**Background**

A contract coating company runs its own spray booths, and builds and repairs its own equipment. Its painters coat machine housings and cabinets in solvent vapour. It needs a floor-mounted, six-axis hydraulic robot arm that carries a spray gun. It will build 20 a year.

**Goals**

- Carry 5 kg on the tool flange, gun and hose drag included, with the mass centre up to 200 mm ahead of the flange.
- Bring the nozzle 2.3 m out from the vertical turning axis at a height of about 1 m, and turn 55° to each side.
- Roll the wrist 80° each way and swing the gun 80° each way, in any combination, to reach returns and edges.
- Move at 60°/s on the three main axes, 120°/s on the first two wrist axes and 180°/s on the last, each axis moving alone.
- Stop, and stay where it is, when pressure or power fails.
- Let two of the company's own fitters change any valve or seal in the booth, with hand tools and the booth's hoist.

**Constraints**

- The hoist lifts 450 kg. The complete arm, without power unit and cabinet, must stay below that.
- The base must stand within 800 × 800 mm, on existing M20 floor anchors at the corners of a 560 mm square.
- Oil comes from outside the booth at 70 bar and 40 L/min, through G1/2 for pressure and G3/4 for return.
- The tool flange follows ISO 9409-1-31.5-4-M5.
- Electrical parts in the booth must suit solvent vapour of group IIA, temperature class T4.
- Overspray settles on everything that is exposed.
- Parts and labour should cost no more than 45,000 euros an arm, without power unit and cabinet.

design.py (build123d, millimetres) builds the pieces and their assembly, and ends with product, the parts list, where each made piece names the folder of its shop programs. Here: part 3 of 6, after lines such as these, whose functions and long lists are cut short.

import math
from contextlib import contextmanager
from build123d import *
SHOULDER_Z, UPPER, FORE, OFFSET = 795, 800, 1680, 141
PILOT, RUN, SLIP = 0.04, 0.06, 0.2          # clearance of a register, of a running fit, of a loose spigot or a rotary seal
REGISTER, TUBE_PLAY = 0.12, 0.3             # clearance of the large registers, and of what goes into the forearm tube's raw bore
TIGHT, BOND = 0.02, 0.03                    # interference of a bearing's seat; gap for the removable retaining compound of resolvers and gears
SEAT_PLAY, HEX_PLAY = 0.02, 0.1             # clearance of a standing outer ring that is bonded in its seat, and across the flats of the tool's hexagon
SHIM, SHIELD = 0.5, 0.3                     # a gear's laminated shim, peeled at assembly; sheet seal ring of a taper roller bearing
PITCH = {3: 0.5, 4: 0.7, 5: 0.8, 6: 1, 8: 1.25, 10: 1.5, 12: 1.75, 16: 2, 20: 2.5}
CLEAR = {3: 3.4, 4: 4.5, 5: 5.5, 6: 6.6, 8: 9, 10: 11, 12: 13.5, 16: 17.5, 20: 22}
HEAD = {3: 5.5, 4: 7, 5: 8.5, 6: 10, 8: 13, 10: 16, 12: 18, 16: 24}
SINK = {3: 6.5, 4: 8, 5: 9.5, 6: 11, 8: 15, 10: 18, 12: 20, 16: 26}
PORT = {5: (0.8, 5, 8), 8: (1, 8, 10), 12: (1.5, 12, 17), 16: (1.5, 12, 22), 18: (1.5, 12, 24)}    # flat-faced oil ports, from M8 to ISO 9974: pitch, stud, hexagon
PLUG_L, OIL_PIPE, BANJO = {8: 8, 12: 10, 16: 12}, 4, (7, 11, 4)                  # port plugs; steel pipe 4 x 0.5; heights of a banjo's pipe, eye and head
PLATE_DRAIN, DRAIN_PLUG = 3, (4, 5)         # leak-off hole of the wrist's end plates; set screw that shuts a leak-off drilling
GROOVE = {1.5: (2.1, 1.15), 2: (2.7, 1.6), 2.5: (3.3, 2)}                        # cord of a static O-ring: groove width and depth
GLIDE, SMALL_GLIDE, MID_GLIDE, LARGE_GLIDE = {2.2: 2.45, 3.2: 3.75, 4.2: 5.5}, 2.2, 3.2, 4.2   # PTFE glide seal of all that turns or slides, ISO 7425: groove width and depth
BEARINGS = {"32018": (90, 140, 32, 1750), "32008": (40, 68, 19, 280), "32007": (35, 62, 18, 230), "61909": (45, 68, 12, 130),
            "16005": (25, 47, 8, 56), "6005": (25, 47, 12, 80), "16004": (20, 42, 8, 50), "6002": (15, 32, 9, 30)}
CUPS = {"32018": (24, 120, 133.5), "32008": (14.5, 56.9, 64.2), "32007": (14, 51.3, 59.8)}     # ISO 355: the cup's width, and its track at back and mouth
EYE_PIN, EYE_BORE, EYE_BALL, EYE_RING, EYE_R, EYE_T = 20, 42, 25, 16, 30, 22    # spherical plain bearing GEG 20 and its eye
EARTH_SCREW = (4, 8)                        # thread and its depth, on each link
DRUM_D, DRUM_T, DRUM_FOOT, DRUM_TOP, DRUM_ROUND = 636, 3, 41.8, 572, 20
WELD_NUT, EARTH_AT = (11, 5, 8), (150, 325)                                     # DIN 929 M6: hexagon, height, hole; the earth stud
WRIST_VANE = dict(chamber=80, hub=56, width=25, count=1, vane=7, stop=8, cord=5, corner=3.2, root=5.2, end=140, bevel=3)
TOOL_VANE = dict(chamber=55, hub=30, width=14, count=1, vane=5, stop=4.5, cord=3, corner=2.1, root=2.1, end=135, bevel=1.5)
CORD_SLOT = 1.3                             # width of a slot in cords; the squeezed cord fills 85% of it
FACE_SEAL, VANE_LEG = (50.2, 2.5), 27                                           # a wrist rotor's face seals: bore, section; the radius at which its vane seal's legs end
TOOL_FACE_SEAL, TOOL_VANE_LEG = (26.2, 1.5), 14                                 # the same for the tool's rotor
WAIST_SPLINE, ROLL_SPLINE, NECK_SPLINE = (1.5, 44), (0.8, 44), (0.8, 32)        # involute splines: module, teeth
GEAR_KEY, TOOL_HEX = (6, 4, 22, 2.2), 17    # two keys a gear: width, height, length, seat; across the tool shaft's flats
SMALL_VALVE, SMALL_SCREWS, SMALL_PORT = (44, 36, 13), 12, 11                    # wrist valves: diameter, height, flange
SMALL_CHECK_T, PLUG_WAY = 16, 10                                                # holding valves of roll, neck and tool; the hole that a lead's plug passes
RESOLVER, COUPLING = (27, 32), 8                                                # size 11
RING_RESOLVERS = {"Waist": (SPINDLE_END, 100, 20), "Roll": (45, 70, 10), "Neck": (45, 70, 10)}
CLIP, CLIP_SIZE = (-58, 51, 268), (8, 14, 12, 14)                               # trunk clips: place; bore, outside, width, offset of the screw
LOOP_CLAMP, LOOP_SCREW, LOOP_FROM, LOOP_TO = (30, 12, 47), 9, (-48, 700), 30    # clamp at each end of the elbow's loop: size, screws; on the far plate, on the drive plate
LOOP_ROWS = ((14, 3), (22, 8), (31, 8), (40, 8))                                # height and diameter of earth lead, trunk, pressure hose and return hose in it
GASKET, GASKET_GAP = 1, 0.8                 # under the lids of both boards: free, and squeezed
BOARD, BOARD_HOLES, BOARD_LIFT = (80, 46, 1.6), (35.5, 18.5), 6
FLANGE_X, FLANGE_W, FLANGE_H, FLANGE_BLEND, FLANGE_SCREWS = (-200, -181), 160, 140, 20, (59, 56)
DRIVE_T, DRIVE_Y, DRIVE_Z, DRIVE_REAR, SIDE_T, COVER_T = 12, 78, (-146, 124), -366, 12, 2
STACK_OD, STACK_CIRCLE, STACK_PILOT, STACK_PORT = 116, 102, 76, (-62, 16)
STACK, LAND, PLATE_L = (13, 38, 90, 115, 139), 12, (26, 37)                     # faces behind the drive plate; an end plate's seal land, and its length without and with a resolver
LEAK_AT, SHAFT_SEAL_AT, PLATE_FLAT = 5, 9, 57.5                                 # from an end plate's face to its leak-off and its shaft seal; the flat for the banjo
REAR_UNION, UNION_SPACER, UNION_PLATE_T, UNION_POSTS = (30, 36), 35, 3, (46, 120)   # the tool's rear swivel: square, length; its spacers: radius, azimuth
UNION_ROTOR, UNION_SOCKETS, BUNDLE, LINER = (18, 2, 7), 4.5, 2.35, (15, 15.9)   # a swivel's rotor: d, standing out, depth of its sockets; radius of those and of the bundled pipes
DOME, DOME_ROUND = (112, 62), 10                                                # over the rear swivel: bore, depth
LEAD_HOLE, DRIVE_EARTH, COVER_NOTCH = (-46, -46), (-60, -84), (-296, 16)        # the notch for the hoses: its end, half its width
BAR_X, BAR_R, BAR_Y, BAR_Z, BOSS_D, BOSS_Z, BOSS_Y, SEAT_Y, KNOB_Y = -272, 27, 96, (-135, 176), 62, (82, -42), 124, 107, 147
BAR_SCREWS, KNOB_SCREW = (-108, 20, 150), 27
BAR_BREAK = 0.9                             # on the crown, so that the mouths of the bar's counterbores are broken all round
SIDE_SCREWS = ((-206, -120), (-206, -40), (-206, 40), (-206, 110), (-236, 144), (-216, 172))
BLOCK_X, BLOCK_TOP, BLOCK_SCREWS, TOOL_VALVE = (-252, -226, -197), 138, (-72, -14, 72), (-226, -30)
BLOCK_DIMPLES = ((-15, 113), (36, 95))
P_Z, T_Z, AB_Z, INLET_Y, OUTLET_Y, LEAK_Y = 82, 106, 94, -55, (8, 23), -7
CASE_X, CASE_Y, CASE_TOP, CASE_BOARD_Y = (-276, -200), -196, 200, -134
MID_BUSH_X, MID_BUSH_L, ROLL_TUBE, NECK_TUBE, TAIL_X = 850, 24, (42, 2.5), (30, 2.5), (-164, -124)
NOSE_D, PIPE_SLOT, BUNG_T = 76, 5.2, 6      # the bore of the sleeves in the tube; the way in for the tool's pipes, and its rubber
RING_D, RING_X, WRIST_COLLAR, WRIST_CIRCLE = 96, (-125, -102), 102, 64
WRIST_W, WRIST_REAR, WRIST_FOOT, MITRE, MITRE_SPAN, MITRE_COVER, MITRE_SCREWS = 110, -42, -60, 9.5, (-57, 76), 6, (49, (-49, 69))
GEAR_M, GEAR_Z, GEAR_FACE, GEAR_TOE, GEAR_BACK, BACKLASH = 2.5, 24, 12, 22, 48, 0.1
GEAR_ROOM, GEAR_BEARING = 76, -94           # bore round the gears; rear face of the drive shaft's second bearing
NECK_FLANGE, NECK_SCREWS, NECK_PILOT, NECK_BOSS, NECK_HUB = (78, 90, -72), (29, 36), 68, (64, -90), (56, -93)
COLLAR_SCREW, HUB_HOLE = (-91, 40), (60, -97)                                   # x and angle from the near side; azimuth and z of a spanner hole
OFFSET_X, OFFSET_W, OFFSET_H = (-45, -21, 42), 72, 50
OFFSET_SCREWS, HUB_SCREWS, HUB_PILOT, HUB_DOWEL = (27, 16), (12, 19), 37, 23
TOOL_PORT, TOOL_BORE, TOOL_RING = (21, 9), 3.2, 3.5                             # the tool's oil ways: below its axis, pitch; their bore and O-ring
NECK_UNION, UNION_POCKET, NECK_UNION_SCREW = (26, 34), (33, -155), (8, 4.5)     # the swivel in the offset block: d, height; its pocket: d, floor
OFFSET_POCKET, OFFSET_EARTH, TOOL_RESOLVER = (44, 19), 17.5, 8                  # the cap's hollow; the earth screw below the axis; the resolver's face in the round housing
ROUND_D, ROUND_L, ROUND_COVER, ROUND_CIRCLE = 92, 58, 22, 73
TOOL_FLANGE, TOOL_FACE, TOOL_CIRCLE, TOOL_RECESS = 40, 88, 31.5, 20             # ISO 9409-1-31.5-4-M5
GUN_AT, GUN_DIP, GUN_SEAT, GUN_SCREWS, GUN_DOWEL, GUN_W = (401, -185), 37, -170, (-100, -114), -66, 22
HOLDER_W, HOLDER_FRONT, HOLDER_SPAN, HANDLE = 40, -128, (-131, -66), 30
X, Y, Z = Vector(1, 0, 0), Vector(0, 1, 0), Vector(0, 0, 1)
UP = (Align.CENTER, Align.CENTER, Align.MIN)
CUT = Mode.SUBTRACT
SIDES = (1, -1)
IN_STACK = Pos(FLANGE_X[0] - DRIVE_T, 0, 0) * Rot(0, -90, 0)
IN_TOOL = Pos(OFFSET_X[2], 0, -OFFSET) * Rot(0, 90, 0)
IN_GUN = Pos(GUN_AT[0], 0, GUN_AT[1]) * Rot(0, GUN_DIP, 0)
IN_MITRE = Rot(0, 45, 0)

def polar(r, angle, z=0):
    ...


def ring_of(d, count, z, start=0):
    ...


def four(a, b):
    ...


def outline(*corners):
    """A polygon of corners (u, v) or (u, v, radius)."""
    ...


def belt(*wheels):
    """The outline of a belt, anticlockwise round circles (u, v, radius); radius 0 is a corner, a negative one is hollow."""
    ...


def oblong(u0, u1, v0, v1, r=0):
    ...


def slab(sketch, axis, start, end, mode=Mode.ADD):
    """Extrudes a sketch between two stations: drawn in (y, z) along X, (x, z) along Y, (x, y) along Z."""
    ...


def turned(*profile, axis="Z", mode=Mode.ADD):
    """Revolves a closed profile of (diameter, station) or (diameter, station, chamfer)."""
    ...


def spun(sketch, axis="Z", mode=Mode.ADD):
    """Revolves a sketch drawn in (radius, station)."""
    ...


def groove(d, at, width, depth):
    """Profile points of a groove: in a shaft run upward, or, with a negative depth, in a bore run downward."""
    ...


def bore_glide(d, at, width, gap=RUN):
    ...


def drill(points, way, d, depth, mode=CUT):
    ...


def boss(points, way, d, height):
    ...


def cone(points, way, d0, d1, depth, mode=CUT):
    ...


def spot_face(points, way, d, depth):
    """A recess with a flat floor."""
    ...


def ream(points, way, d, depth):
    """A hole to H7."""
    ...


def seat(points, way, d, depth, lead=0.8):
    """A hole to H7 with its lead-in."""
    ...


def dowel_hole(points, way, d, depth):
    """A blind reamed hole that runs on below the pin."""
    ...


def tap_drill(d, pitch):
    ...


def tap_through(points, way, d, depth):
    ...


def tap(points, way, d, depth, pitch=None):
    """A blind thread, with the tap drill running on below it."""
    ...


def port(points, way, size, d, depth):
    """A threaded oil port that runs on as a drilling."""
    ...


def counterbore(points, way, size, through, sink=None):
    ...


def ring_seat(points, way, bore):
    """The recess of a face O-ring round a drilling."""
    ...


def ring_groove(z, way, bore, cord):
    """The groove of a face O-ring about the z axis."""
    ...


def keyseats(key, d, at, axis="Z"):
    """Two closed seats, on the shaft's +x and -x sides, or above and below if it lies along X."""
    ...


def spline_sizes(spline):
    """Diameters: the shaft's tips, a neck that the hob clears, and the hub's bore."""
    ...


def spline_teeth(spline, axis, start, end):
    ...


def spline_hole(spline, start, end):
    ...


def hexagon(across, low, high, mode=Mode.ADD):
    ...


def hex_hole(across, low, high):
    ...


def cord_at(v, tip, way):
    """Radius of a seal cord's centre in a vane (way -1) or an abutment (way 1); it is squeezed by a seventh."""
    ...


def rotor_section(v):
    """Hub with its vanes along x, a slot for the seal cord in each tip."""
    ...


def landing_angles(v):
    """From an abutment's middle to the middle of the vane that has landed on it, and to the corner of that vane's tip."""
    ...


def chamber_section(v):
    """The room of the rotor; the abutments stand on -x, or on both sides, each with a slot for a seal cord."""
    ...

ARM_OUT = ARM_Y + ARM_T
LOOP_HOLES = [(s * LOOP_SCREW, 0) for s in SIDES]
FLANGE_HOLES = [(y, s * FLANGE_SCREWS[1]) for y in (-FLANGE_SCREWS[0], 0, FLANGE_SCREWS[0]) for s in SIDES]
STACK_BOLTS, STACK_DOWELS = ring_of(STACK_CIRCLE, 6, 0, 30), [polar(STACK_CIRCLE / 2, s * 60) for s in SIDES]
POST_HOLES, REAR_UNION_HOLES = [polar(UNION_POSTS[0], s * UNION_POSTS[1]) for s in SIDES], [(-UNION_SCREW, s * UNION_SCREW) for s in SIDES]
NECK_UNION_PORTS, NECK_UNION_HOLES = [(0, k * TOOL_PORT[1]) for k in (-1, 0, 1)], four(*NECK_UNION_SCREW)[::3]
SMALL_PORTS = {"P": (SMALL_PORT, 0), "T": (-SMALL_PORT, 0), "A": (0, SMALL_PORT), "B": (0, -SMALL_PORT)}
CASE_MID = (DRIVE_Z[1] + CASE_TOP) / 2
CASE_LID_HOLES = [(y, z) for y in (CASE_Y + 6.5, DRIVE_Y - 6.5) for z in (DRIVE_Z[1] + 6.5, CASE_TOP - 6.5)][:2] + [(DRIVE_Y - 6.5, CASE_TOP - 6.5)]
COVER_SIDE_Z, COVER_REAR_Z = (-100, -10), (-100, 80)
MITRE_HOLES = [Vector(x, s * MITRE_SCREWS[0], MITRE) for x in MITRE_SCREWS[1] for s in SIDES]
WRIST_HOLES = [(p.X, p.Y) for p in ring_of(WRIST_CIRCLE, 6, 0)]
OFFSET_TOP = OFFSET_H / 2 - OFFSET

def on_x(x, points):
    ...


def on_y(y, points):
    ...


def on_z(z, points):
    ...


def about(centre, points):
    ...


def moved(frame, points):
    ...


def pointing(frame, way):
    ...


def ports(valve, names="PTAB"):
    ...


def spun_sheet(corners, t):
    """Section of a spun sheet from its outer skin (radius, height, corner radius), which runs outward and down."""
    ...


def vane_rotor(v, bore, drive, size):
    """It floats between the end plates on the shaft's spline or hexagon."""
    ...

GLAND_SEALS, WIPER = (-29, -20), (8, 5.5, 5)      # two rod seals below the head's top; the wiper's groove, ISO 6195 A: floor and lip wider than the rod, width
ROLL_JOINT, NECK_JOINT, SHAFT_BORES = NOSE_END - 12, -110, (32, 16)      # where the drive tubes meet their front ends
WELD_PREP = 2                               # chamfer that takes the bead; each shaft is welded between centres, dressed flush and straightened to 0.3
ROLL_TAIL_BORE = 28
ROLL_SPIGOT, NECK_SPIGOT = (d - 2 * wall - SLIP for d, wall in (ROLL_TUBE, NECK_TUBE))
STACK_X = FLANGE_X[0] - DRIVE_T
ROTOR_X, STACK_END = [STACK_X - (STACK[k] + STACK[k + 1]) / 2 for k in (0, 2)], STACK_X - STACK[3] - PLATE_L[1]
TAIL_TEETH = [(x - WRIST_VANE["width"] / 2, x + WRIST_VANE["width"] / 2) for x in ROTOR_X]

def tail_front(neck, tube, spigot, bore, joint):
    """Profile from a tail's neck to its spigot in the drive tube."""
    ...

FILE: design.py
def make_roll_tail():
    """Only its short spline touches the actuator: it takes up the shaft's run-out, and slides 10 either way for lengths and warmth."""
    (tip, neck, _), (end, last) = spline_sizes(ROLL_SPLINE), TAIL_TEETH[0]
    with BuildPart() as tail:
        turned((ROLL_TAIL_BORE, end, 0.5), (tip, end, 1), (tip, last), (neck, last + 4), *tail_front(neck, ROLL_TUBE[0], ROLL_SPIGOT, ROLL_TAIL_BORE, TAIL_X[0]), axis="X")
        spline_teeth(ROLL_SPLINE, "X", end, last + 4)
    return tail.part


CLIPS = {25: (23.9, 1.2, 32), 20: (19, 1.2, 23.6), 15: (14.3, 1, 20)}   # DIN 471: groove, thickness, mean outside
GEAR_KEY_AT = -(GEAR_TOE + GEAR_BACK) / 2
GEAR_SEAT = 25 - BOND                       # the gears are keyed and bonded


def clip_groove(d, at):
    bore, t, _ = CLIPS[round(d)]
    return groove(d, at, t + 0.1, (d - bore) / 2)


def gear_seat(d):
    """Profile from a bearing's seat to the shaft's end."""
    return [(d, -GEAR_BACK), (GEAR_SEAT, SHIM - GEAR_BACK), *clip_groove(GEAR_SEAT, 0.65 - GEAR_TOE), (GEAR_SEAT, 3.5 - GEAR_TOE, 0.5)]


def make_gear_shaft():
    """Front end of the neck's drive shaft."""
    d, end, shoulder, bore = BEARINGS["6005"][0] + TIGHT / 2, 3.5 - GEAR_TOE, GEAR_BEARING, SHAFT_BORES[1]
    with BuildPart() as shaft:
        turned((bore, NECK_JOINT - 20, 0.5), (NECK_SPIGOT, NECK_JOINT - 20, 0.8), (NECK_SPIGOT, NECK_JOINT), (NECK_TUBE[0], NECK_JOINT, WELD_PREP), (NECK_TUBE[0], shoulder), (d, shoulder),
               *gear_seat(d), (bore, end, 1.5), axis="X")
        keyseats(GEAR_KEY, round(d), GEAR_KEY_AT, "X")
    return shaft.part


def make_neck_tail():
    """Splined as the roll tail is."""
    (tip, neck, _), (first, last), end, bore = spline_sizes(NECK_SPLINE), TAIL_TEETH[1], STACK_END - 1, SHAFT_BORES[1]
    with BuildPart() as tail:
        turned((bore, end, 1.5), (neck, end, 0.5), (neck, first - 4), (tip, first), (tip, last), (neck, last + 4), *tail_front(neck, NECK_TUBE[0], NECK_SPIGOT, bore, TAIL_X[1]), axis="X")
        spline_teeth(NECK_SPLINE, "X", first - 4, last + 4)
    return tail.part


def stack_holes(low, high):
    """The dowels' holes are reamed through the clamped stack, whose bores stand on one mandrel."""
    drill(on_z(low, STACK_BOLTS), Z, CLEAR[6], high - low)
    ream(on_z(low, STACK_DOWELS), Z, 6, high - low)


def end_plate(thick, long):
    """Closes a wrist actuator at z = 0, where a face seal bears on the rotor's hub. A leak-off follows, then the shaft seal,
    a bearing of the rotor and, in a long plate, the resolver."""
    d, cup, _, _ = BEARINGS["61909"]
    hub, ring, step = STACK_PILOT - REGISTER, RING_RESOLVERS["Roll"][1], long - RING_RESOLVERS["Roll"][2]
    end = [(hub, thick), (hub, long, 1), (ring, long, 0.5), (ring, step), (cup - TIGHT, step, 0.5)] if long > thick else [(cup - TIGHT, long, 0.8)]
    turned((d + RUN, 0, 0.5), (STACK_OD, 0, 0.5), (STACK_OD, thick, 0.5), *end, (cup - TIGHT, LAND + 1), (cup - 6, LAND + 1), (cup - 6, LAND), (d + RUN, LAND), *bore_glide(d, SHAFT_SEAL_AT, MID_GLIDE))
    ring_groove(0, 1, *FACE_SEAL)
    slab(oblong(-STACK_OD, -PLATE_FLAT, -STACK_OD, STACK_OD), "Z", 0, thick, CUT)
    port([(-PLATE_FLAT, 0, LEAK_AT)], X, 5, PLATE_DRAIN, PLATE_FLAT - d / 2 + 0.5)
    stack_holes(0, thick)


IN_PLATES = [Pos(0, 0, z) * Rot(turn, 0, 0) for z, turn in zip(STACK, (180, 0, 180, 0))]       # from the front plate to the rear one


def make_front_plate():
    """Its spigot centres the stack in the drive plate, and is notched for the resolver's lead."""
    with BuildPart() as plate:
        end_plate(STACK[0], PLATE_L[1])
        slab(belt((0, 0, 3.2), (LEAD_HOLE[1], -LEAD_HOLE[0], 3.2)), "Z", PLATE_L[1] - 7, PLATE_L[1], CUT)
    return plate.part


def make_wrist_stator():
    """One for the roll and one for the neck."""
    width, (foot, y) = WRIST_VANE["width"], STACK_PORT
    with BuildPart() as stator:
        slab(belt((0, 0, STACK_OD / 2), (foot + 4, y + 8, 4), (foot + 4, -y - 8, 4)), "Z", 0, width)
        slab(chamber_section(WRIST_VANE), "Z", 0, width, CUT)
        ring_groove(0, 1, 85, 2.5)
        ring_groove(width, -1, 85, 2.5)
        stack_holes(0, width)
        port([(foot, s * y, width / 2) for s in SIDES], X, 8, 4, 29)
    return stator.part


def leg_slots(v):
    """Sections of the slots in both faces of a vane, for the legs of its seal."""
    half, floor = CORD_SLOT * v["cord"] / 2, v["cord"] * (1 - 1 / 7)
    return [oblong(-half, half, low, low + 3 * half, half) for low in (floor - 3 * half, v["width"] - floor)]


def wrist_rotor(spline, front, rear):
    """In one piece with its hollow journals: a bearing on each side takes the single vane's side load. Its seal runs round the vane from one face seal to the other,
    so that no gap joins the chambers and the holding valve can hold it."""
    width, d, bore = WRIST_VANE["width"], BEARINGS["61909"][0] - TIGHT, spline_sizes(spline)[2]
    with BuildPart() as rotor:
        slab(rotor_section(WRIST_VANE), "Z", RUN / 2, width - RUN / 2)
        for slot in leg_slots(WRIST_VANE):
            slab(slot, "X", VANE_LEG, WRIST_VANE["chamber"], CUT)
        turned((0, -front), (d, -front, 1), (d, width + rear, 1), (0, width + rear))
        turned((0, -front), (bore + 3, -front), (bore, 1.5 - front), (bore, width + rear - 1.5), (bore + 3, width + rear), (0, width + rear), mode=CUT)
        spline_hole(spline, -front, width + rear)
    return rotor.part


def make_roll_vane_rotor(): return wrist_rotor(ROLL_SPLINE, PLATE_L[1], PLATE_L[0] - 1)
def make_neck_vane_rotor(): return wrist_rotor(NECK_SPLINE, PLATE_L[0] - 1, PLATE_L[1])


def make_middle_plate():
    """Two stand back to back."""
    with BuildPart() as plate:
        end_plate(PLATE_L[0], PLATE_L[0])
    return plate.part


def make_rear_plate():
    with BuildPart() as plate:
        end_plate(STACK[4] - STACK[3], PLATE_L[1])
        tap(on_z(STACK[4] - STACK[3], POST_HOLES), -Z, 5, 10)
    return plate.part


REAR_UNION_Z = STACK[4] + UNION_SPACER + UNION_PLATE_T


def make_union_plate():
    """Holds the tool's rear swivel on the shafts' axis, behind the actuators."""
    with BuildPart() as plate:
        slab(belt((0, 0, REAR_UNION[0] / 2 + 2), *[(p.X, p.Y, 6) for p in POST_HOLES]), "Z", 0, UNION_PLATE_T)
        drill([(0, 0, 0)], Z, UNION_ROTOR[0] + 2, UNION_PLATE_T)
        drill(POST_HOLES, Z, CLEAR[5], UNION_PLATE_T)
        drill(on_z(0, REAR_UNION_HOLES), Z, CLEAR[4], UNION_PLATE_T)
    return plate.part


ON_FAR_PLATE = Location(Plane(origin=(LOOP_FROM[0], -ARM_OUT, LOOP_FROM[1]), x_dir=X, z_dir=-Y))     # the loop's clamps
ON_DRIVE_PLATE = Location(Plane(origin=(SIDE_SCREWS[0][0], -DRIVE_Y, LOOP_TO), x_dir=Z, z_dir=-Y))


def make_drive_plate():
    """Front wall of the drive block."""
    rear, front = STACK_X, FLANGE_X[0]
    with BuildPart() as plate:
        slab(oblong(-DRIVE_Y, DRIVE_Y, DRIVE_Z[0], FLANGE_H / 2), "X", rear, front)
        seat([(rear, 0, 0)], X, STACK_PILOT, DRIVE_T)
        tap_through(on_x(rear, FLANGE_HOLES), X, 8, DRIVE_T)
        tap_through(moved(IN_STACK, STACK_BOLTS), X, 6, DRIVE_T)
        drill(on_x(rear, [LEAD_HOLE]), X, PLUG_WAY + 1, DRIVE_T)
        tap(on_x(rear, [DRIVE_EARTH]), X, *EARTH_SCREW)
        tap(moved(ON_DRIVE_PLATE, LOOP_HOLES), Y, 5, 15)
        tap(on_y(DRIVE_Y, SIDE_SCREWS[:3]), -Y, 5, 12)
        tap(on_y(-DRIVE_Y, [(SIDE_SCREWS[0][0], z) for z in COVER_SIDE_Z]), Y, 4, 10)
    return plate.part


SIDE_Y = DRIVE_Y + SIDE_T
BAR_HOLES = [(BAR_X, z) for z in BAR_SCREWS]


def make_side_plate():
    """Near wall of the drive block; it also closes the grey case."""
    front, (low, top) = FLANGE_X[0], DRIVE_Z
    with BuildPart() as plate:
        slab(outline((front, low, 3), (front, CASE_TOP, 3), (CASE_X[0], CASE_TOP, 3), (CASE_X[0], BAR_Z[1] + 2, 6.5), (BAR_X - BAR_R - 2, BAR_Z[1] + 2, 6), (BAR_X - BAR_R - 2, top, 10),
                     (DRIVE_REAR, top, 3), (DRIVE_REAR, low, 3)), "Y", DRIVE_Y, SIDE_Y)
        drill(on_y(SIDE_Y, [(BAR_X, z) for z in BOSS_Z]), -Y, SMALL_VALVE[0] + 2, SIDE_T)
        counterbore(on_y(SIDE_Y, SIDE_SCREWS), -Y, 5, SIDE_T)
        tap_through(on_y(SIDE_Y, BAR_HOLES), -Y, 6, SIDE_T)
        tap([(DRIVE_REAR, DRIVE_Y + SIDE_T / 2, z) for z in COVER_REAR_Z], X, 4, 10)
    return plate.part

def valve_bar_skin(stock=2):
    """A half-round bar with two bosses, as cast, with stock on its back and on the bosses."""
    foot = SIDE_Y - stock
    with BuildPart() as skin:
        slab(belt((BAR_X - BAR_R - 0.3, foot, 0), (BAR_X + BAR_R + 0.3, foot, 0), (BAR_X, BAR_Y, BAR_R)), "Z", *BAR_Z)
        slab(outline((foot, BAR_Z[0]), (BOSS_Y + 4, BAR_Z[0] + 1), (BOSS_Y + 4, BAR_Z[1] - 1), (foot, BAR_Z[1])), "X", BAR_X - BOSS_D, BAR_X + BOSS_D, Mode.INTERSECT)
        cone(on_y(foot, [(BAR_X, z) for z in BOSS_Z]), Y, BOSS_D + 1.4, BOSS_D, BOSS_Y + stock - foot, Mode.ADD)
        fillet([edge for edge in skin.edges(Select.NEW) if edge.geom_type not in (GeomType.CIRCLE, GeomType.LINE)], 2.5)
    return skin.part


def make_valve_bar():
    """Its bosses hold the servo valves of roll and neck, and its back their holding valves"""
    with BuildPart() as bar:
        add(valve_bar_skin())
        slab(oblong(BAR_X - BOSS_D, BAR_X + BOSS_D, BAR_Z[0] - 1, BAR_Z[1] + 1), "Y", SIDE_Y, BOSS_Y, Mode.INTERSECT)
        for z in BOSS_Z:
            drill([(BAR_X, BOSS_Y, z)], -Y, SMALL_VALVE[0] + 2, BOSS_Y - SEAT_Y)
            drill(on_y(SIDE_Y, about((BAR_X, z), ports(SMALL_PORTS))), Y, 4, SEAT_Y - SIDE_Y)
            drill([(BAR_X, SIDE_Y, z)], Y, PLUG_WAY, SEAT_Y - SIDE_Y)
            tap_through(on_y(SIDE_Y, about((BAR_X, z), four(SMALL_SCREWS, SMALL_SCREWS))), Y, 4, SEAT_Y - SIDE_Y)
            tap([(BAR_X, BOSS_Y, z + s * KNOB_SCREW) for s in SIDES], -Y, 3, 8)
        counterbore(on_y(BAR_Y + BAR_R, BAR_HOLES), -Y, 6, BAR_Y + BAR_R - SIDE_Y)
        cone(on_y(BAR_Y + BAR_R, BAR_HOLES), -Y, SINK[6] + 2 * BAR_BREAK, SINK[6], BAR_BREAK)
    return bar.part


def make_valve_cap():
    h = KNOB_Y - BOSS_Y
    with BuildPart() as cap:
        spun(outline((SMALL_VALVE[0] / 2 + 1, 0), (BOSS_D / 2, 0), (BOSS_D / 2, h, 3), (0, h), (0, h - 3), (SMALL_VALVE[0] / 2 + 1, h - 3)))
        drill([(s * KNOB_SCREW, 0, h) for s in SIDES], -Z, CLEAR[3], h)
        spot_face([(s * KNOB_SCREW, 0, h) for s in SIDES], -Z, 6, 7)
    return cap.part


def make_wrist_manifold():
    """Grey block on the root flange."""
    (rear, step, lip), (x, y), foot, top = BLOCK_X, TOOL_VALVE, FLANGE_H / 2, DRIVE_Z[1]
    with BuildPart() as block:
        slab(outline((FLANGE_X[1], -DRIVE_Y), (FLANGE_X[1], DRIVE_Y), (step, DRIVE_Y), (step, 32, 11), (rear, 32), (rear, -DRIVE_Y)), "Z", foot, top)
        slab(oblong(lip, FLANGE_X[1], -DRIVE_Y, DRIVE_Y), "Z", top, BLOCK_TOP)
        drill([(lip + 7, s, foot) for s in BLOCK_SCREWS], Z, CLEAR[6], BLOCK_TOP - foot)
        for (u, _), z, d, outlets in zip(ports(SMALL_PORTS, "PT"), (P_Z, T_Z), (9, 8), (OUTLET_Y, (LEAK_Y, *OUTLET_Y))):
            tap([(x + u, -DRIVE_Y, z)], Y, 12, 13, PORT[12][0])
            drill([(x + u, -DRIVE_Y, z)], Y, d, DRIVE_Y + OUTLET_Y[1] + 4.5)
            port([(rear, INLET_Y, z)], X, 12, 6, x + u - rear)
            port([(rear, s, z) for s in outlets], X, 8, 4, x + u - rear)
            drill([(x + u, y, top)], -Z, 4, top - z)
        for _, v in ports(SMALL_PORTS, "AB"):
            drill([(x, y + v, top)], -Z, 4, top - AB_Z + 2)
            port([(rear, y + v, AB_Z)], X, 8, 4, x - rear)
        tap(on_z(top, about(TOOL_VALVE, four(SMALL_SCREWS, SMALL_SCREWS))), -Z, 4, 9)
        tap(on_y(DRIVE_Y, SIDE_SCREWS[3:4]), -Y, 5, 12)
        spot_face(on_x(FLANGE_X[1], BLOCK_DIMPLES), -X, 8, 4)
    return block.part


CASE_BACK = CASE_X[0] + 10
CASE_ENTRY = (-259, -48, 12, 50)            # slot for the leads in its floor: x, y, width, length
ENTRY_LEADS, ENTRY_TRUNK = [-66 + 6 * k for k in range(5)], -31                 # y of each lead in it
CASE_RIM = (oblong(CASE_Y, DRIVE_Y, DRIVE_Z[1], CASE_TOP, 3), oblong(CASE_Y + 5, DRIVE_Y - 16, DRIVE_Z[1] + 5, CASE_TOP - 5, 18))      # outside and inside


def entry_outline(more=0):
    x, y, w, length = CASE_ENTRY
    return oblong(x - w / 2 - more, x + w / 2 + more, y - length / 2 - more, y + length / 2 + more, w / 2 + more)


def make_valve_case():
    """The long grey box: the tool's two valves and a terminal board lie in it"""
    rear, front, foot = CASE_X[0], CASE_X[1] - GASKET_GAP, DRIVE_Z[1]
    with BuildPart() as case:
        slab(CASE_RIM[0], "X", rear, front)
        slab(CASE_RIM[1], "X", CASE_BACK, front, CUT)
        slab(oblong(TOOL_VALVE[0] - 24, front + 30, TOOL_VALVE[1] - 24, TOOL_VALVE[1] + 24, 12), "Z", foot, foot + 5, CUT)
        slab(entry_outline(), "Z", foot, foot + 5, CUT)
        tap(on_x(front, CASE_LID_HOLES), -X, 4, 11)
        tap(on_x(CASE_BACK, about((CASE_BOARD_Y, CASE_MID), four(*BOARD_HOLES))), -X, 3, 6.5)
        tap(on_y(DRIVE_Y, SIDE_SCREWS[4:]), -Y, 5, 12)
    return case.part


def make_case_gasket():
    foot = CASE_X[1] - (GASKET + GASKET_GAP) / 2
    with BuildPart() as gasket:
        slab(CASE_RIM[0], "X", foot, foot + GASKET)
        slab(CASE_RIM[1], "X", foot, foot + GASKET, CUT)
        drill(on_x(foot, CASE_LID_HOLES), X, CLEAR[4], GASKET)
    return gasket.part


def make_lead_seal():
    """Squeezed into the slot in the case's floor, which closes its holes on the leads."""
    x, foot = CASE_ENTRY[0], DRIVE_Z[1]
    with BuildPart() as seal:
        slab(entry_outline(0.6), "Z", foot, foot + 5)
        drill([(x, y, foot) for y in ENTRY_LEADS], Z, 3.6, 5)
        drill([(x, ENTRY_TRUNK, foot)], Z, CLIP_SIZE[0], 5)
    return seal.part


def make_case_lid():
    with BuildPart() as lid:
        slab(CASE_RIM[0], "X", CASE_X[1], BLOCK_X[2])
        drill(on_x(CASE_X[1], CASE_LID_HOLES), X, CLEAR[4], 3)
    return lid.part


COVER_BEND = 2                              # inside radius
COVER_TOP_X, COVER_FOOT_X, COVER_STEP = (DRIVE_REAR + COVER_BEND + 1, CASE_X[0] - 1), (DRIVE_REAR + COVER_BEND + 1, STACK_X - 1), (BLOCK_X[0] - 1, FLANGE_H / 2 - 4)


def cover_notch():
    """Open to the front, so that the cover slides off past the hoses and their clamp."""
    end, half = COVER_NOTCH
    return oblong(end, FLANGE_X[0] + half, LOOP_TO - half, LOOP_TO + half, half)


def make_drive_cover():
    """Far wall, roof, floor and back of the drive block in one sheet."""
    t, r, (low, top) = COVER_T, COVER_BEND, DRIVE_Z
    out, z0, z1, x0 = -DRIVE_Y - t, low + t + r, top - t - r, DRIVE_REAR + r
    with BuildPart() as cover:
        slab(outline((x0, z0), (FLANGE_X[0], z0), (FLANGE_X[0], COVER_STEP[1]), (COVER_STEP[0], COVER_STEP[1]), (COVER_STEP[0], z1), (x0, z1)), "Y", out, -DRIVE_Y)
        for edge, s, span in ((top, -1, COVER_TOP_X), (low, 1, COVER_FOOT_X)):
            slab(outline((out, edge + s * (t + r)), (out, edge, t + r), (DRIVE_Y - 0.5, edge), (DRIVE_Y - 0.5, edge + s * t), (-DRIVE_Y, edge + s * t, r), (-DRIVE_Y, edge + s * (t + r))), "X", *span)
        slab(outline((x0, out), (DRIVE_REAR - t, out, t + r), (DRIVE_REAR - t, SIDE_Y), (DRIVE_REAR, SIDE_Y), (DRIVE_REAR, -DRIVE_Y, r), (x0, -DRIVE_Y)), "Z", z0 + 1, z1 - 1)
        slab(cover_notch(), "Y", out, -DRIVE_Y, CUT)
        drill(on_y(out, [(SIDE_SCREWS[0][0], z) for z in COVER_SIDE_Z]), Y, CLEAR[4], t)
        drill([(DRIVE_REAR, DRIVE_Y + SIDE_T / 2, z) for z in COVER_REAR_Z], -X, CLEAR[4], t)
        drill([(DRIVE_REAR, 0, 0)], -X, DOME[0] + 2 * t + PILOT, t)
    return cover.part


DOME_SKIN = [(0, DOME[1] + COVER_T), (DOME[0] / 2 + COVER_T, DOME[1] + COVER_T, DOME_ROUND + COVER_T), (DOME[0] / 2 + COVER_T, -COVER_T)]


def make_cover_dome():
    """Let into the cover's back, over the tool's rear swivel."""
    with BuildPart() as dome:
        spun(spun_sheet(DOME_SKIN, COVER_T))
    return dome.part


# ================================================================ wrist
COLLAR_WAY = Vector(0, *tuple(polar(1, COLLAR_SCREW[1]))[:2])
COLLAR_AT = X * COLLAR_SCREW[0] + COLLAR_WAY * (WRIST_COLLAR / 2)
MITRE_ENDS = moved(IN_MITRE, [(x, 0, MITRE) for x in MITRE_SPAN])


def make_wrist_box():
    """Mitre gear box with its collar. The tool's bent pipes go in from the front, one by one"""
    top, toe = MITRE_ENDS
    _, cup, width, _ = BEARINGS["6005"]
    rear, floor = RING_X[1], 1 - GEAR_BACK
    with BuildPart() as box:
        slab(outline((WRIST_REAR, WRIST_FOOT), (toe.X - toe.Z + WRIST_FOOT, WRIST_FOOT), (toe.X, toe.Z), (top.X, top.Z), (WRIST_REAR, top.Z)), "Y", -WRIST_W / 2, WRIST_W / 2)
        turned((0, rear), (WRIST_COLLAR, rear, 2), (WRIST_COLLAR, WRIST_REAR), (0, WRIST_REAR), axis="X")
        drill([(floor, 0, 0)], X, GEAR_ROOM, 2 * WRIST_W)
        seat([(floor, 0, 0)], -X, cup - TIGHT, BEARINGS["16005"][2] + 1, 0.5)
        seat([(rear, 0, 0)], X, cup - TIGHT, GEAR_BEARING + width - rear)
        drill([(rear, 0, 0)], X, cup - 7, floor - rear)
        counterbore(on_x(floor, WRIST_HOLES), -X, 6, floor - rear)
        dowel_hole([(rear, 0, 40)], X, 5, 10)
        tap([COLLAR_AT], -COLLAR_WAY, 5, 10)
        seat([(0, 0, WRIST_FOOT)], Z, NECK_PILOT, -WRIST_FOOT - 10)
        slab(oblong(0, WRIST_W, -PIPE_SLOT / 2, PIPE_SLOT / 2), "Z", WRIST_FOOT, 1 - GEAR_ROOM / 2, CUT)
        tap(on_z(WRIST_FOOT, four(*NECK_SCREWS)), Z, 6, 13)
        tap(moved(IN_MITRE, MITRE_HOLES), pointing(IN_MITRE, -Z), 5, 12)
    return box.part


def make_slot_bung():
    """Shuts the pipes' slot, and keeps the gears' grease in."""
    toe, rear, top = MITRE_ENDS[1], NECK_PILOT / 2, -GEAR_ROOM / 2
    with BuildPart() as bung:
        slab(outline((rear, WRIST_FOOT), (toe.X - toe.Z + WRIST_FOOT, WRIST_FOOT), (toe.X, toe.Z), (toe.X + toe.Z - top, top), (rear, top)), "Y", -BUNG_T / 2, BUNG_T / 2)
    return bung.part


def make_wrist_cover():
    with BuildPart() as cover:
        slab(oblong(*MITRE_SPAN, -WRIST_W / 2, WRIST_W / 2, 2), "Z", MITRE, MITRE + MITRE_COVER)
        drill(MITRE_HOLES, Z, CLEAR[5], MITRE_COVER)
    return cover.part


def make_neck_housing():
    _, cup, width, _ = BEARINGS["6005"]
    (long, wide, under), (d, foot), top = NECK_FLANGE, NECK_BOSS, -GEAR_BACK
    with BuildPart() as housing:
        slab(oblong(-long / 2, long / 2, -wide / 2, wide / 2, 2), "Z", under, WRIST_FOOT)
        turned((0, foot), (d, foot, 1), (d, WRIST_FOOT), (NECK_PILOT - PILOT, WRIST_FOOT), (NECK_PILOT - PILOT, top, 1), (0, top))
        seat([(0, 0, top)], -Z, cup - TIGHT, width)
        seat([(0, 0, foot)], Z, cup - TIGHT, width)
        drill([(0, 0, foot)], Z, cup - 7, top - foot)
        counterbore(on_z(under, four(*NECK_SCREWS)), Z, 6, WRIST_FOOT - under)
    return housing.part


def make_neck():
    """Hollow shaft of axis 5 with its hub."""
    d, (hub, top), end = BEARINGS["6005"][0] + TIGHT / 2, NECK_HUB, 3.5 - GEAR_TOE
    with BuildPart() as neck:
        turned((HUB_PILOT, OFFSET_TOP, 0.8), (hub, OFFSET_TOP, 0.5), (hub, top, 1), (d + 6, top), (d + 6, NECK_BOSS[1]), (d, NECK_BOSS[1]), *gear_seat(d),
               (SHAFT_BORES[1], end, 1), (SHAFT_BORES[1], top - 5), (HUB_PILOT, top - 5))
        keyseats(GEAR_KEY, round(d), GEAR_KEY_AT)
        tap(on_z(OFFSET_TOP, four(*HUB_SCREWS)), Z, 5, 12)
        dowel_hole([(HUB_DOWEL, 0, OFFSET_TOP)], Z, 4, 7)
        drill([polar(hub / 2, *HUB_HOLE)], -polar(1, HUB_HOLE[0]), 4, 5)
    return neck.part


OFFSET_HOLES = about((0, -OFFSET), four(*OFFSET_SCREWS))


def make_offset_block():
    """The tool's swivel stands in it on the neck's axis; three drillings lead on to the round housing"""
    _, rear, front = OFFSET_X
    top, foot, oil, (pocket, floor) = OFFSET_TOP + 5, OFFSET_TOP - OFFSET_H, -OFFSET - TOOL_PORT[0], UNION_POCKET
    with BuildPart() as block:
        slab(oblong(-OFFSET_W / 2, OFFSET_W / 2, foot, OFFSET_TOP), "X", rear, front)
        boss([(0, 0, OFFSET_TOP)], Z, HUB_PILOT - PILOT, 5)
        boss([(front, 0, -OFFSET)], X, BEARINGS["6002"][1] - TIGHT - PILOT, 4)
        drill([(0, 0, top)], -Z, pocket, top - floor)
        seat([(front + 4, 0, -OFFSET)], -X, RESOLVER[0], front + 4 - rear, 0.5)
        drill(on_x(rear, OFFSET_HOLES), X, CLEAR[5], front - rear)
        counterbore(on_z(foot, four(*HUB_SCREWS)), Z, 5, OFFSET_H, 5)
        drill(on_z(floor, NECK_UNION_PORTS), -Z, TOOL_BORE, floor - oil)
        drill([(front, y, oil) for _, y in NECK_UNION_PORTS], -X, TOOL_BORE, front + 1)
        drill(on_z(foot, NECK_UNION_HOLES), Z, CLEAR[3], floor - foot)
        tap([(rear, 0, -OFFSET - OFFSET_EARTH)], X, *EARTH_SCREW)
        dowel_hole([(HUB_DOWEL, 0, OFFSET_TOP)], -Z, 4, 6)
    return block.part


def make_offset_cap():
    """Closes the resolver's bore; the hole in its side is a breather."""
    rear, front, _ = OFFSET_X
    with BuildPart() as cap:
        slab(oblong(-OFFSET_W / 2, OFFSET_W / 2, OFFSET_TOP - OFFSET_H, OFFSET_TOP), "X", rear, front)
        drill([(front, 0, -OFFSET)], -X, *OFFSET_POCKET)
        counterbore(on_x(rear, OFFSET_HOLES), X, 5, front - rear, 8)
        drill([((rear + front) / 2, OFFSET_W / 2, -OFFSET)], -Y, 9, OFFSET_W / 2)
    return cap.part


CHAMBER_Z = ROUND_L - TOOL_VANE["width"]
TOOL_BEARINGS, TOOL_END = (19, ROUND_L + 13), 9
REAR_SEALS, FRONT_SEALS = (CHAMBER_Z - 3, CHAMBER_Z - 12), (ROUND_L + 10, ROUND_L + 3.2)      # a leak-off lies between each pair
TOOL_LEAKS = [Vector(-ROUND_D / 2, 0, sum(pair) / 2) for pair in (REAR_SEALS, FRONT_SEALS)]
TOOL_TRACKS = (BEARINGS["6002"][0], BEARINGS["16004"][0] - PILOT)
TOOL_OIL = [(-TOOL_PORT[0], y) for _, y in NECK_UNION_PORTS]                     # A, leak-off and B
ROUND_DOWELS = ring_of(ROUND_CIRCLE + 3, 2, ROUND_L, 90)


def port_pocket(s):
    """Opens the flank's undercut on the side s to its port, so that a vane that has landed starts again."""
    v, hole = TOOL_VANE, Vector(*TOOL_OIL[2])
    c, (middle, turn) = v["corner"], landing_angles(v)
    centres = [hole, hole + polar(2 * c, 90 - middle), polar(v["chamber"] / 2 - c, 180 - turn)]
    return belt(*[(p.X, s * p.Y, c) for p in centres[::s]])


def make_round_housing():
    """Body of the tool's vane actuator."""
    d, cup, width, _ = BEARINGS["6002"]
    floor, leak, plug = TOOL_BEARINGS[0] + width, TOOL_LEAKS[0], DRAIN_PLUG[0]
    with BuildPart() as housing:
        turned((cup - TIGHT, 0, 0.5), (ROUND_D, 0, 1.5), (ROUND_D, ROUND_L, 0.4), (d + RUN, ROUND_L), *[p for z in REAR_SEALS for p in bore_glide(d, z, SMALL_GLIDE)],
               (d + RUN, floor + 1), (cup - 6, floor + 1), (cup - 6, floor), (cup - TIGHT, floor))
        slab(chamber_section(TOOL_VANE), "Z", CHAMBER_Z, ROUND_L, CUT)
        for s in SIDES:
            slab(port_pocket(s), "Z", CHAMBER_Z, ROUND_L, CUT)
        ring_groove(ROUND_L, -1, 59, 2.5)
        ring_groove(CHAMBER_Z, -1, *TOOL_FACE_SEAL)
        drill(on_z(0, TOOL_OIL[::2]), Z, TOOL_BORE, CHAMBER_Z)
        drill(on_z(0, TOOL_OIL[1:2]), Z, TOOL_BORE, leak.Z)
        drill(on_z(ROUND_L, TOOL_OIL[1:2]), -Z, TOOL_BORE, ROUND_L - leak.Z)
        ring_seat(on_z(0, TOOL_OIL), Z, TOOL_RING)
        tap([leak], X, plug, DRAIN_PLUG[1] + 2)
        drill([leak], X, tap_drill(plug, PITCH[plug]), (ROUND_D - d) / 2 + 0.5)
        tap(on_z(0, four(*OFFSET_SCREWS[::-1])), Z, 5, 13)
        tap(ring_of(ROUND_CIRCLE, 4, ROUND_L, 45), -Z, 5, 13)
        dowel_hole(ROUND_DOWELS, -Z, 4, 8)
    return housing.part


def make_round_cover():
    """What passes its first seal drains back through the abutment, and the second seal keeps it from the gun.
    The bearing, already pressed on its shaft, slides into the seat. Its inside is"""
    d, cup, _, _ = BEARINGS["16004"]
    face, floor, leak, plug = ROUND_L + ROUND_COVER, TOOL_BEARINGS[1], TOOL_LEAKS[1], DRAIN_PLUG[0]
    with BuildPart() as cover:
        turned((d + RUN, ROUND_L), (ROUND_D, ROUND_L, 0.4), (ROUND_D, face, 1), (cup + SEAT_PLAY, face, 0.8), (cup + SEAT_PLAY, floor), (cup - 6, floor), (cup - 6, floor - 0.5), (d + RUN, floor - 0.5),
               *[p for z in FRONT_SEALS for p in bore_glide(TOOL_TRACKS[1], z, SMALL_GLIDE, PILOT + RUN)])
        ring_groove(ROUND_L, 1, *TOOL_FACE_SEAL)
        drill(on_z(ROUND_L, TOOL_OIL[1:2]), Z, TOOL_BORE, leak.Z - ROUND_L)
        ring_seat(on_z(ROUND_L, TOOL_OIL[1:2]), Z, TOOL_RING)
        tap([leak], X, plug, DRAIN_PLUG[1] + 2)
        drill([leak], X, tap_drill(plug, PITCH[plug]), (ROUND_D - d) / 2 + 0.5)
        counterbore(ring_of(ROUND_CIRCLE, 4, face, 45), -Z, 5, ROUND_COVER, 7)
        dowel_hole(ROUND_DOWELS, Z, 4, 10)
    return cover.part


def make_tool_vane_rotor():
    """Its seal runs round the vane from one face seal to the other, as on the rotors of roll and neck."""
    with BuildPart() as rotor:
        add(vane_rotor(TOOL_VANE, TOOL_HEX - 1, hex_hole, TOOL_HEX))
        for slot in leg_slots(TOOL_VANE):
            slab(slot, "X", TOOL_VANE_LEG, TOOL_VANE["chamber"], CUT)
    return rotor.part


TOOL_FLATS = (CHAMBER_Z + 0.5, ROUND_L + 0.5)


def make_tool_flange():
    """Shaft of axis 6, with a hexagon for the rotor between the seals' tracks."""
    big, _, width, _ = BEARINGS["16004"]
    (d, track), shoulder, (low, high) = TOOL_TRACKS, TOOL_BEARINGS[1] + width, TOOL_FLATS
    with BuildPart() as shaft:
        turned((0, TOOL_END), (d, TOOL_END, 0.8), *clip_groove(d, TOOL_BEARINGS[0] - 0.7), (d, high), (track, high, 0.15), (track, TOOL_BEARINGS[1] - 0.5), (big + TIGHT / 2, TOOL_BEARINGS[1]),
               (big + TIGHT / 2, shoulder), (big + 6, shoulder), (big + 6, shoulder + 1), (TOOL_FLANGE, shoulder + 1), (TOOL_FLANGE, TOOL_FACE, 0.5), (TOOL_RECESS, TOOL_FACE, 0.5), (TOOL_RECESS, TOOL_FACE - 4), (0, TOOL_FACE - 4))
        hexagon(TOOL_HEX - HEX_PLAY, low, high)
        seat([(0, 0, TOOL_END)], Z, COUPLING, 25, 0.5)
        tap_through(ring_of(TOOL_CIRCLE, 4, TOOL_FACE, 45), -Z, 5, TOOL_FACE - shoulder - 1)
        dowel_hole(ring_of(TOOL_CIRCLE, 1, TOOL_FACE), -Z, 5, 5)
    return shaft.part


TOOL_HOLES = moved(IN_TOOL, ring_of(TOOL_CIRCLE, 4, TOOL_FACE, 45))
TOOL_DOWEL = moved(IN_TOOL, ring_of(TOOL_CIRCLE, 1, TOOL_FACE))
BRACKET_GRIP = 27


def make_gun_bracket():
    """Rectangular bar from the tool flange to the slanted seat of the gun's handle."""
    rear, low = OFFSET_X[2] + TOOL_FACE, OFFSET_TOP - OFFSET_H
    seat_at, = moved(IN_GUN, [(GUN_SEAT, 0, 0)])
    slope = math.tan(math.radians(GUN_DIP))
    with BuildPart() as bracket:
        slab(outline((rear, low), (seat_at.X + (low - seat_at.Z) * slope, low), (seat_at.X + (OFFSET_TOP - seat_at.Z) * slope, OFFSET_TOP), (rear, OFFSET_TOP)), "Y", -HOLDER_W / 2, HOLDER_W / 2)
        boss([(rear, 0, -OFFSET)], -X, TOOL_RECESS - PILOT, 3)
        drill(TOOL_HOLES, X, CLEAR[5], BRACKET_GRIP)
        spot_face([p + X * (BRACKET_GRIP + 100) for p in TOOL_HOLES], -X, SINK[5], 100)
        dowel_hole(TOOL_DOWEL, X, 5, 8)
        tap(moved(IN_GUN, [(GUN_SEAT, 0, GUN_SCREWS[0])]), pointing(IN_GUN, -X), 6, 16)
        dowel_hole(moved(IN_GUN, [(GUN_SEAT, 0, GUN_DOWEL)]), pointing(IN_GUN, -X), 5, 8)
    return bracket.part


def make_gun_holder():
    """Saddle that clamps the gun's handle to the bracket."""
    low, top = HOLDER_SPAN
    with BuildPart() as holder:
        slab(outline((GUN_SEAT + 0.5, low + 10), (HOLDER_FRONT, low), (HOLDER_FRONT, top), (GUN_SEAT + 0.5, top)), "Y", -HOLDER_W / 2, HOLDER_W / 2)
        slab(oblong(-GUN_W / 2 - 0.2, GUN_W / 2 + 0.2, low, top), "X", GUN_SEAT, GUN_SEAT + HANDLE, CUT)
        counterbore([(HOLDER_FRONT, 0, z) for z in GUN_SCREWS], -X, 6, HOLDER_FRONT - GUN_SEAT, 6)
    return holder.part


# ================================================================ bought parts
def hex_socket(z, across, depth):
    hex_hole(across, z - depth, z)


def make_screw(kind, d, length):
    with BuildPart() as screw:
        tip = [(0, -length), (d, -length, min(0.12 * d, 0.6))]
        if kind == "ISO10642":
            top = 0
            turned(*tip, (d, -0.62 * d), (2.24 * d, 0), (0, 0))
        elif kind == "ISO7380":
            top = 0.55 * d
            turned(*tip, (d, 0), (1.75 * d, 0), (1.75 * d, 0.1 * d), (1.4 * d, 0.38 * d), (0.8 * d, top), (0, top))
        elif kind == "ISO4026":
            top = 0
            turned(*tip, (d, 0, 0.1 * d), (0, 0))
        else:
            top = d if kind == "ISO4762" else 0.55 * d
            turned(*tip, (d, 0), (HEAD.get(d, 1.5 * d), 0), (HEAD.get(d, 1.5 * d), top, 0.1 * d), (0, top))
        hex_socket(top, {"ISO4762": 0.8, "ISO4026": 0.5}.get(kind, 0.6) * d, 0.55 * d if kind == "ISO4762" else 0.35 * d)
    return screw.part


def make_dowel(d, length):
    with BuildPart() as dowel:
        turned((0, 0), (d, 0, 0.1 * d), (d, length, 0.1 * d), (0, length))
    return dowel.part


def make_pull_dowel(length, grooves=()):
    """Ground to m6, with a thread for the puller in its upper end."""
    d = EYE_PIN + TIGHT / 2
    with BuildPart() as pin:
        turned((0, 0), (d, 0, 1), *[p for z in grooves for p in clip_groove(d, z)], (d, length, 1), (0, length))
        drill([(0, 0, length)], -Z, tap_drill(10, PITCH[10]), 18)
    return pin.part


def make_weld_nut():
    """As welded: its face lies on the shell, whose axis is along y, and its collar in the hole."""
    (across, height, hole), r = WELD_NUT, DRUM_D / 2 - DRUM_T
    with BuildPart() as nut:
        hexagon(across, 0, height)
        drill([(0, -across, r)], Y, 2 * r, 2 * across, Mode.INTERSECT)
        boss([(0, 0, -0.75)], Z, hole - TIGHT, 1.5)
        drill([(0, 0, -1)], Z, 6, height + 1)
    return nut.part


def make_earth_stud():
    with BuildPart() as stud:
        turned((0, -12), (6, -12, 0.5), (6, 0), (13, 0), (13, 1.5), (6, 1.5), (6, 20, 0.5), (0, 20))
        hexagon(10, 1.5, 6.5)
    return stud.part


def make_earth_screw():
    d, depth = EARTH_SCREW
    with BuildPart() as screw:
        turned((0, 2 - depth), (d, 2 - depth, 0.4), (d, 0), (2 * d, 0), (2 * d, 2), (HEAD[d], 2), (HEAD[d], 2 + d, 0.4), (0, 2 + d))
        hex_socket(2 + d, 3, 2.2)
    return screw.part


def make_grommet(d, wall):
    """For a hole of that diameter in a wall that stands on z = 0."""
    with BuildPart() as grommet:
        turned((d - 3, -1.5), (d + 3, -1.5), (d + 3, 0), (d, 0), (d, wall), (d + 3, wall), (d + 3, wall + 1.5), (d - 3, wall + 1.5))
    return grommet.part


def make_cable_clip():
    """Its tab lies on z = 0, about its screw; the cable runs along y."""
    bore, d, width, offset = CLIP_SIZE
    with BuildPart() as clip:
        slab(oblong(-offset, width / 2, -width / 2, width / 2), "Z", 0, 2)
        boss([(-offset, -width / 2, d / 2)], Y, d - 0.2, width)
        drill([(-offset, -width / 2, d / 2)], Y, bore, width)
        drill([(0, 0, 0)], Z, CLEAR[5], 2)
    return clip.part


def make_loop_clamp():
    """A stack of shells on z = 0, drawn as one; the lines run along y"""
    wide, long, high = LOOP_CLAMP
    with BuildPart() as clamp:
        slab(oblong(-wide / 2, wide / 2, 0, high, 2), "Y", -long / 2, long / 2)
        for z, d in LOOP_ROWS:
            drill([(0, -long / 2, z)], Y, d, long)
        drill(on_z(0, LOOP_HOLES), Z, CLEAR[5], high)
    return clamp.part


def make_diamond_pin(d, length, shank):
    """The shank is m6; the head above it is relieved along x, and bears only across."""
    with BuildPart() as pin:
        turned((0, 0), (d + 0.012, 0, 0.1 * d), (d + 0.012, shank), (d, shank), (d, length, 0.1 * d), (0, length))
        for s in SIDES:
            slab(outline((s * 0.15 * d, d / 2), (s * 0.35 * d, 0), (s * 0.15 * d, -d / 2), (s * d, -d / 2), (s * d, d / 2)), "Z", shank, length, CUT)
    return pin.part


def make_o_ring(bore, cord):
    with BuildPart() as ring:
        Torus((bore + cord) / 2, cord / 2)
    return ring.part


def make_glide_seal(d, width, side):
    """The PTFE ring on its track and the O-ring that presses it, drawn as one and unsqueezed."""
    depth, half = side * GLIDE[width], width / 2 - 0.1
    with BuildPart() as seal:
        turned((d, -half), (d + depth, -half), (d + 2.24 * depth, -half / 3), (d + 2.24 * depth, half / 3), (d + depth, half), (d, half))
    return seal.part


def make_face_seal(bore, cord):
    """The PTFE ring on z = 0 and the O-ring that presses it, drawn as one and unsqueezed"""
    mean, (width, depth) = bore + cord, GROOVE[cord]
    wide, narrow = width - 0.2, width / 3
    with BuildPart() as seal:
        turned((mean - wide, 0), (mean + wide, 0), (mean + wide, depth / 2), (mean + narrow, 1.15 * depth), (mean - narrow, 1.15 * depth), (mean - wide, depth / 2))
    return seal.part


def make_vane_seal(v, leg=VANE_LEG):
    """A cord that is moulded to a U with square corners."""
    tip, low = cord_at(v, v["chamber"], -1), cord_at(v, 0, 1)
    with BuildPart() as seal:
        with BuildLine(Plane.XZ):
            Polyline((leg, low), (tip, low), (tip, v["width"] - low), (leg, v["width"] - low))
        with BuildSketch(Plane.YZ.offset(leg)), Locations((0, low)):
            Circle(v["cord"] / 2)
        sweep(transition=Transition.RIGHT)
    return seal.part


def make_wiper(rod):
    """Its foot lies in the gland's groove, and its lip stands out along the rod."""
    floor, lip, wide = rod + WIPER[0], rod + WIPER[1], WIPER[2]
    with BuildPart() as wiper:
        turned((rod + 1, -1 - wide), (floor + 0.4, -1 - wide), (floor + 0.4, -1), (lip - 0.2, -1), (lip - 0.2, 0), (rod + 0.8, 2), (rod - 0.6, 2), (rod + 1, -1))
    return wiper.part


def make_core_plug():
    d = RESOLVER[0] + 2 * TIGHT
    with BuildPart() as plug:
        turned((0, 0), (d, 0, 0.8), (d, 7), (d - 2, 7), (d - 2, 1), (0, 1))
    return plug.part


def make_earthing_ring(bore, d):
    with BuildPart() as ring:
        turned((bore + 4, 0), (d, 0, 0.5), (d, 6), (bore + 4, 6), (bore + 4, 3.5), (bore + RUN, 3.5), (bore + RUN, 2.5), (bore + 4, 2.5))
    return ring.part


def make_sleeve(bore, d, length):
    with BuildPart() as sleeve:
        turned((bore, 0), (d, 0), (d, length), (bore, length))
    return sleeve.part


def make_cord(v):
    with BuildPart() as cord:
        Cylinder(v["cord"] / 2, v["width"], align=UP)
    return cord.part


def make_bearing(name, inner):
    """One ring; a taper roller bearing's cone has its big end at the top."""
    bore, d, width, _ = BEARINGS[name]
    cup, low, high = CUPS.get(name, (width, *[bore + (d - bore) * 0.32] * 2))
    cage = [(high - 0.1, cup + 1.5), ((bore + d) / 2, width)] if name in CUPS else []
    with BuildPart() as ring:
        if inner:
            turned((bore, 0, 0.3), (low - 0.1, 0), (high - 0.1, cup), *cage, (bore, width, 0.3))
        else:
            turned((low, 0), (d, 0, 0.3), (d, cup, 0.3), (high, cup))
    return ring.part


def make_seal_ring(name):
    """Clamped on the cone's back, which is z = 0; its rim reaches over the cage to the cup's face."""
    bore, d, width, _ = BEARINGS[name]
    rim, lip = d - 1, CUPS[name][0] - width + 0.05
    with BuildPart() as ring:
        turned((bore + 0.1, 0), (rim - 2 * SHIELD, 0), (rim - 2 * SHIELD, lip), (rim, lip), (rim, SHIELD), (bore + 0.1, SHIELD))
    return ring.part


def make_spherical(inner):
    with BuildPart() as ring:
        if inner:
            Sphere(17.5)
            Cylinder(EYE_BORE, EYE_BALL, mode=Mode.INTERSECT)
            Cylinder(EYE_PIN / 2, EYE_BALL, mode=CUT)
        else:
            Cylinder(EYE_BORE / 2, EYE_RING)
            Sphere(17.54, mode=CUT)
    return ring.part


def make_locknut(thread, d, height):
    with BuildPart() as nut:
        turned((thread, 0), (d, 0, 1), (d, height - 4), (thread + (d - thread) * 0.3, height), (thread, height))
        with PolarLocations(d / 2, 4):
            Box(d / 15, d / 11, 2 * height, mode=CUT)
    return nut.part


def make_circlip(d):
    bore, t, outside = CLIPS[d]
    with BuildPart() as clip:
        turned((bore, 0), (outside, 0), (outside, t), (bore, t))
        slab(oblong(0, outside, -1.5, 1.5), "Z", 0, t, CUT)
    return clip.part


def make_key(key):
    """Its sole lies on x = 0, its length along z."""
    width, height, length, _ = key
    with BuildPart() as bar:
        slab(oblong(-width / 2, width / 2, -length / 2, length / 2, width / 2), "X", 0, height)
    return bar.part

def make_fitting(size):
    """Straight fitting; the hose or pipe starts at its tip."""
    _, thread, across = PORT[size]
    with BuildPart() as fitting:
        turned((0, -thread), (size, -thread, 0.5), (size, 0), (across - 2, 0), (across - 2, FITTING[size], 0.5), (0, FITTING[size]))
        hexagon(across, 0, FITTING[size] / 2)
        drill([(0, 0, -thread)], Z, size / 2, thread + FITTING[size])
    return fitting.part


FITTING = {8: 12, 12: 18, 18: 24}


def make_banjo(size, ways):
    """Eye and hollow screw, drawn as one; its pipe is brazed in along +x, and a twin's second one along -x"""
    (_, stud, across), (pipe, eye, head), d = PORT[size], BANJO, size + 4
    with BuildPart() as banjo:
        turned((0, -stud), (size, -stud, 0.5), (size, 0), (d, 0, 0.5), (d, eye, 0.5), (0, eye))
        hexagon(across, eye, eye + head)
        drill([(0, 0, -stud)], Z, size / 2, stud + pipe)
        drill([(d / 2, 0, pipe)], -X, OIL_PIPE, ways * d / 2 + 1)
    return banjo.part


def make_union_rotor():
    """It stands out of its housing's face, z = 0; each socket seals and grips a pipe that is pushed in."""
    d, out, deep = UNION_ROTOR
    with BuildPart() as rotor:
        turned((0, -deep), (d, -deep), (d, out, 0.5), (0, out))
        drill(ring_of(2 * UNION_SOCKETS, 3, out), -Z, OIL_PIPE, deep)
    return rotor.part


def make_neck_union():
    """Its top is z = 0, and its ports lie in its sole. Seals"""
    (d, high), (rotor, _, deep) = NECK_UNION, UNION_ROTOR
    with BuildPart() as housing:
        turned((0, -high), (d, -high), (d, 0, 0.5), (rotor + RUN, 0), (rotor + RUN, -deep - RUN), (0, -deep - RUN))
        drill(on_z(-high, NECK_UNION_PORTS), Z, TOOL_BORE, 8)
        ring_seat(on_z(-high, NECK_UNION_PORTS), Z, TOOL_RING)
        drill(on_z(-high, NECK_UNION_HOLES), Z, 3, 8)
    return housing.part
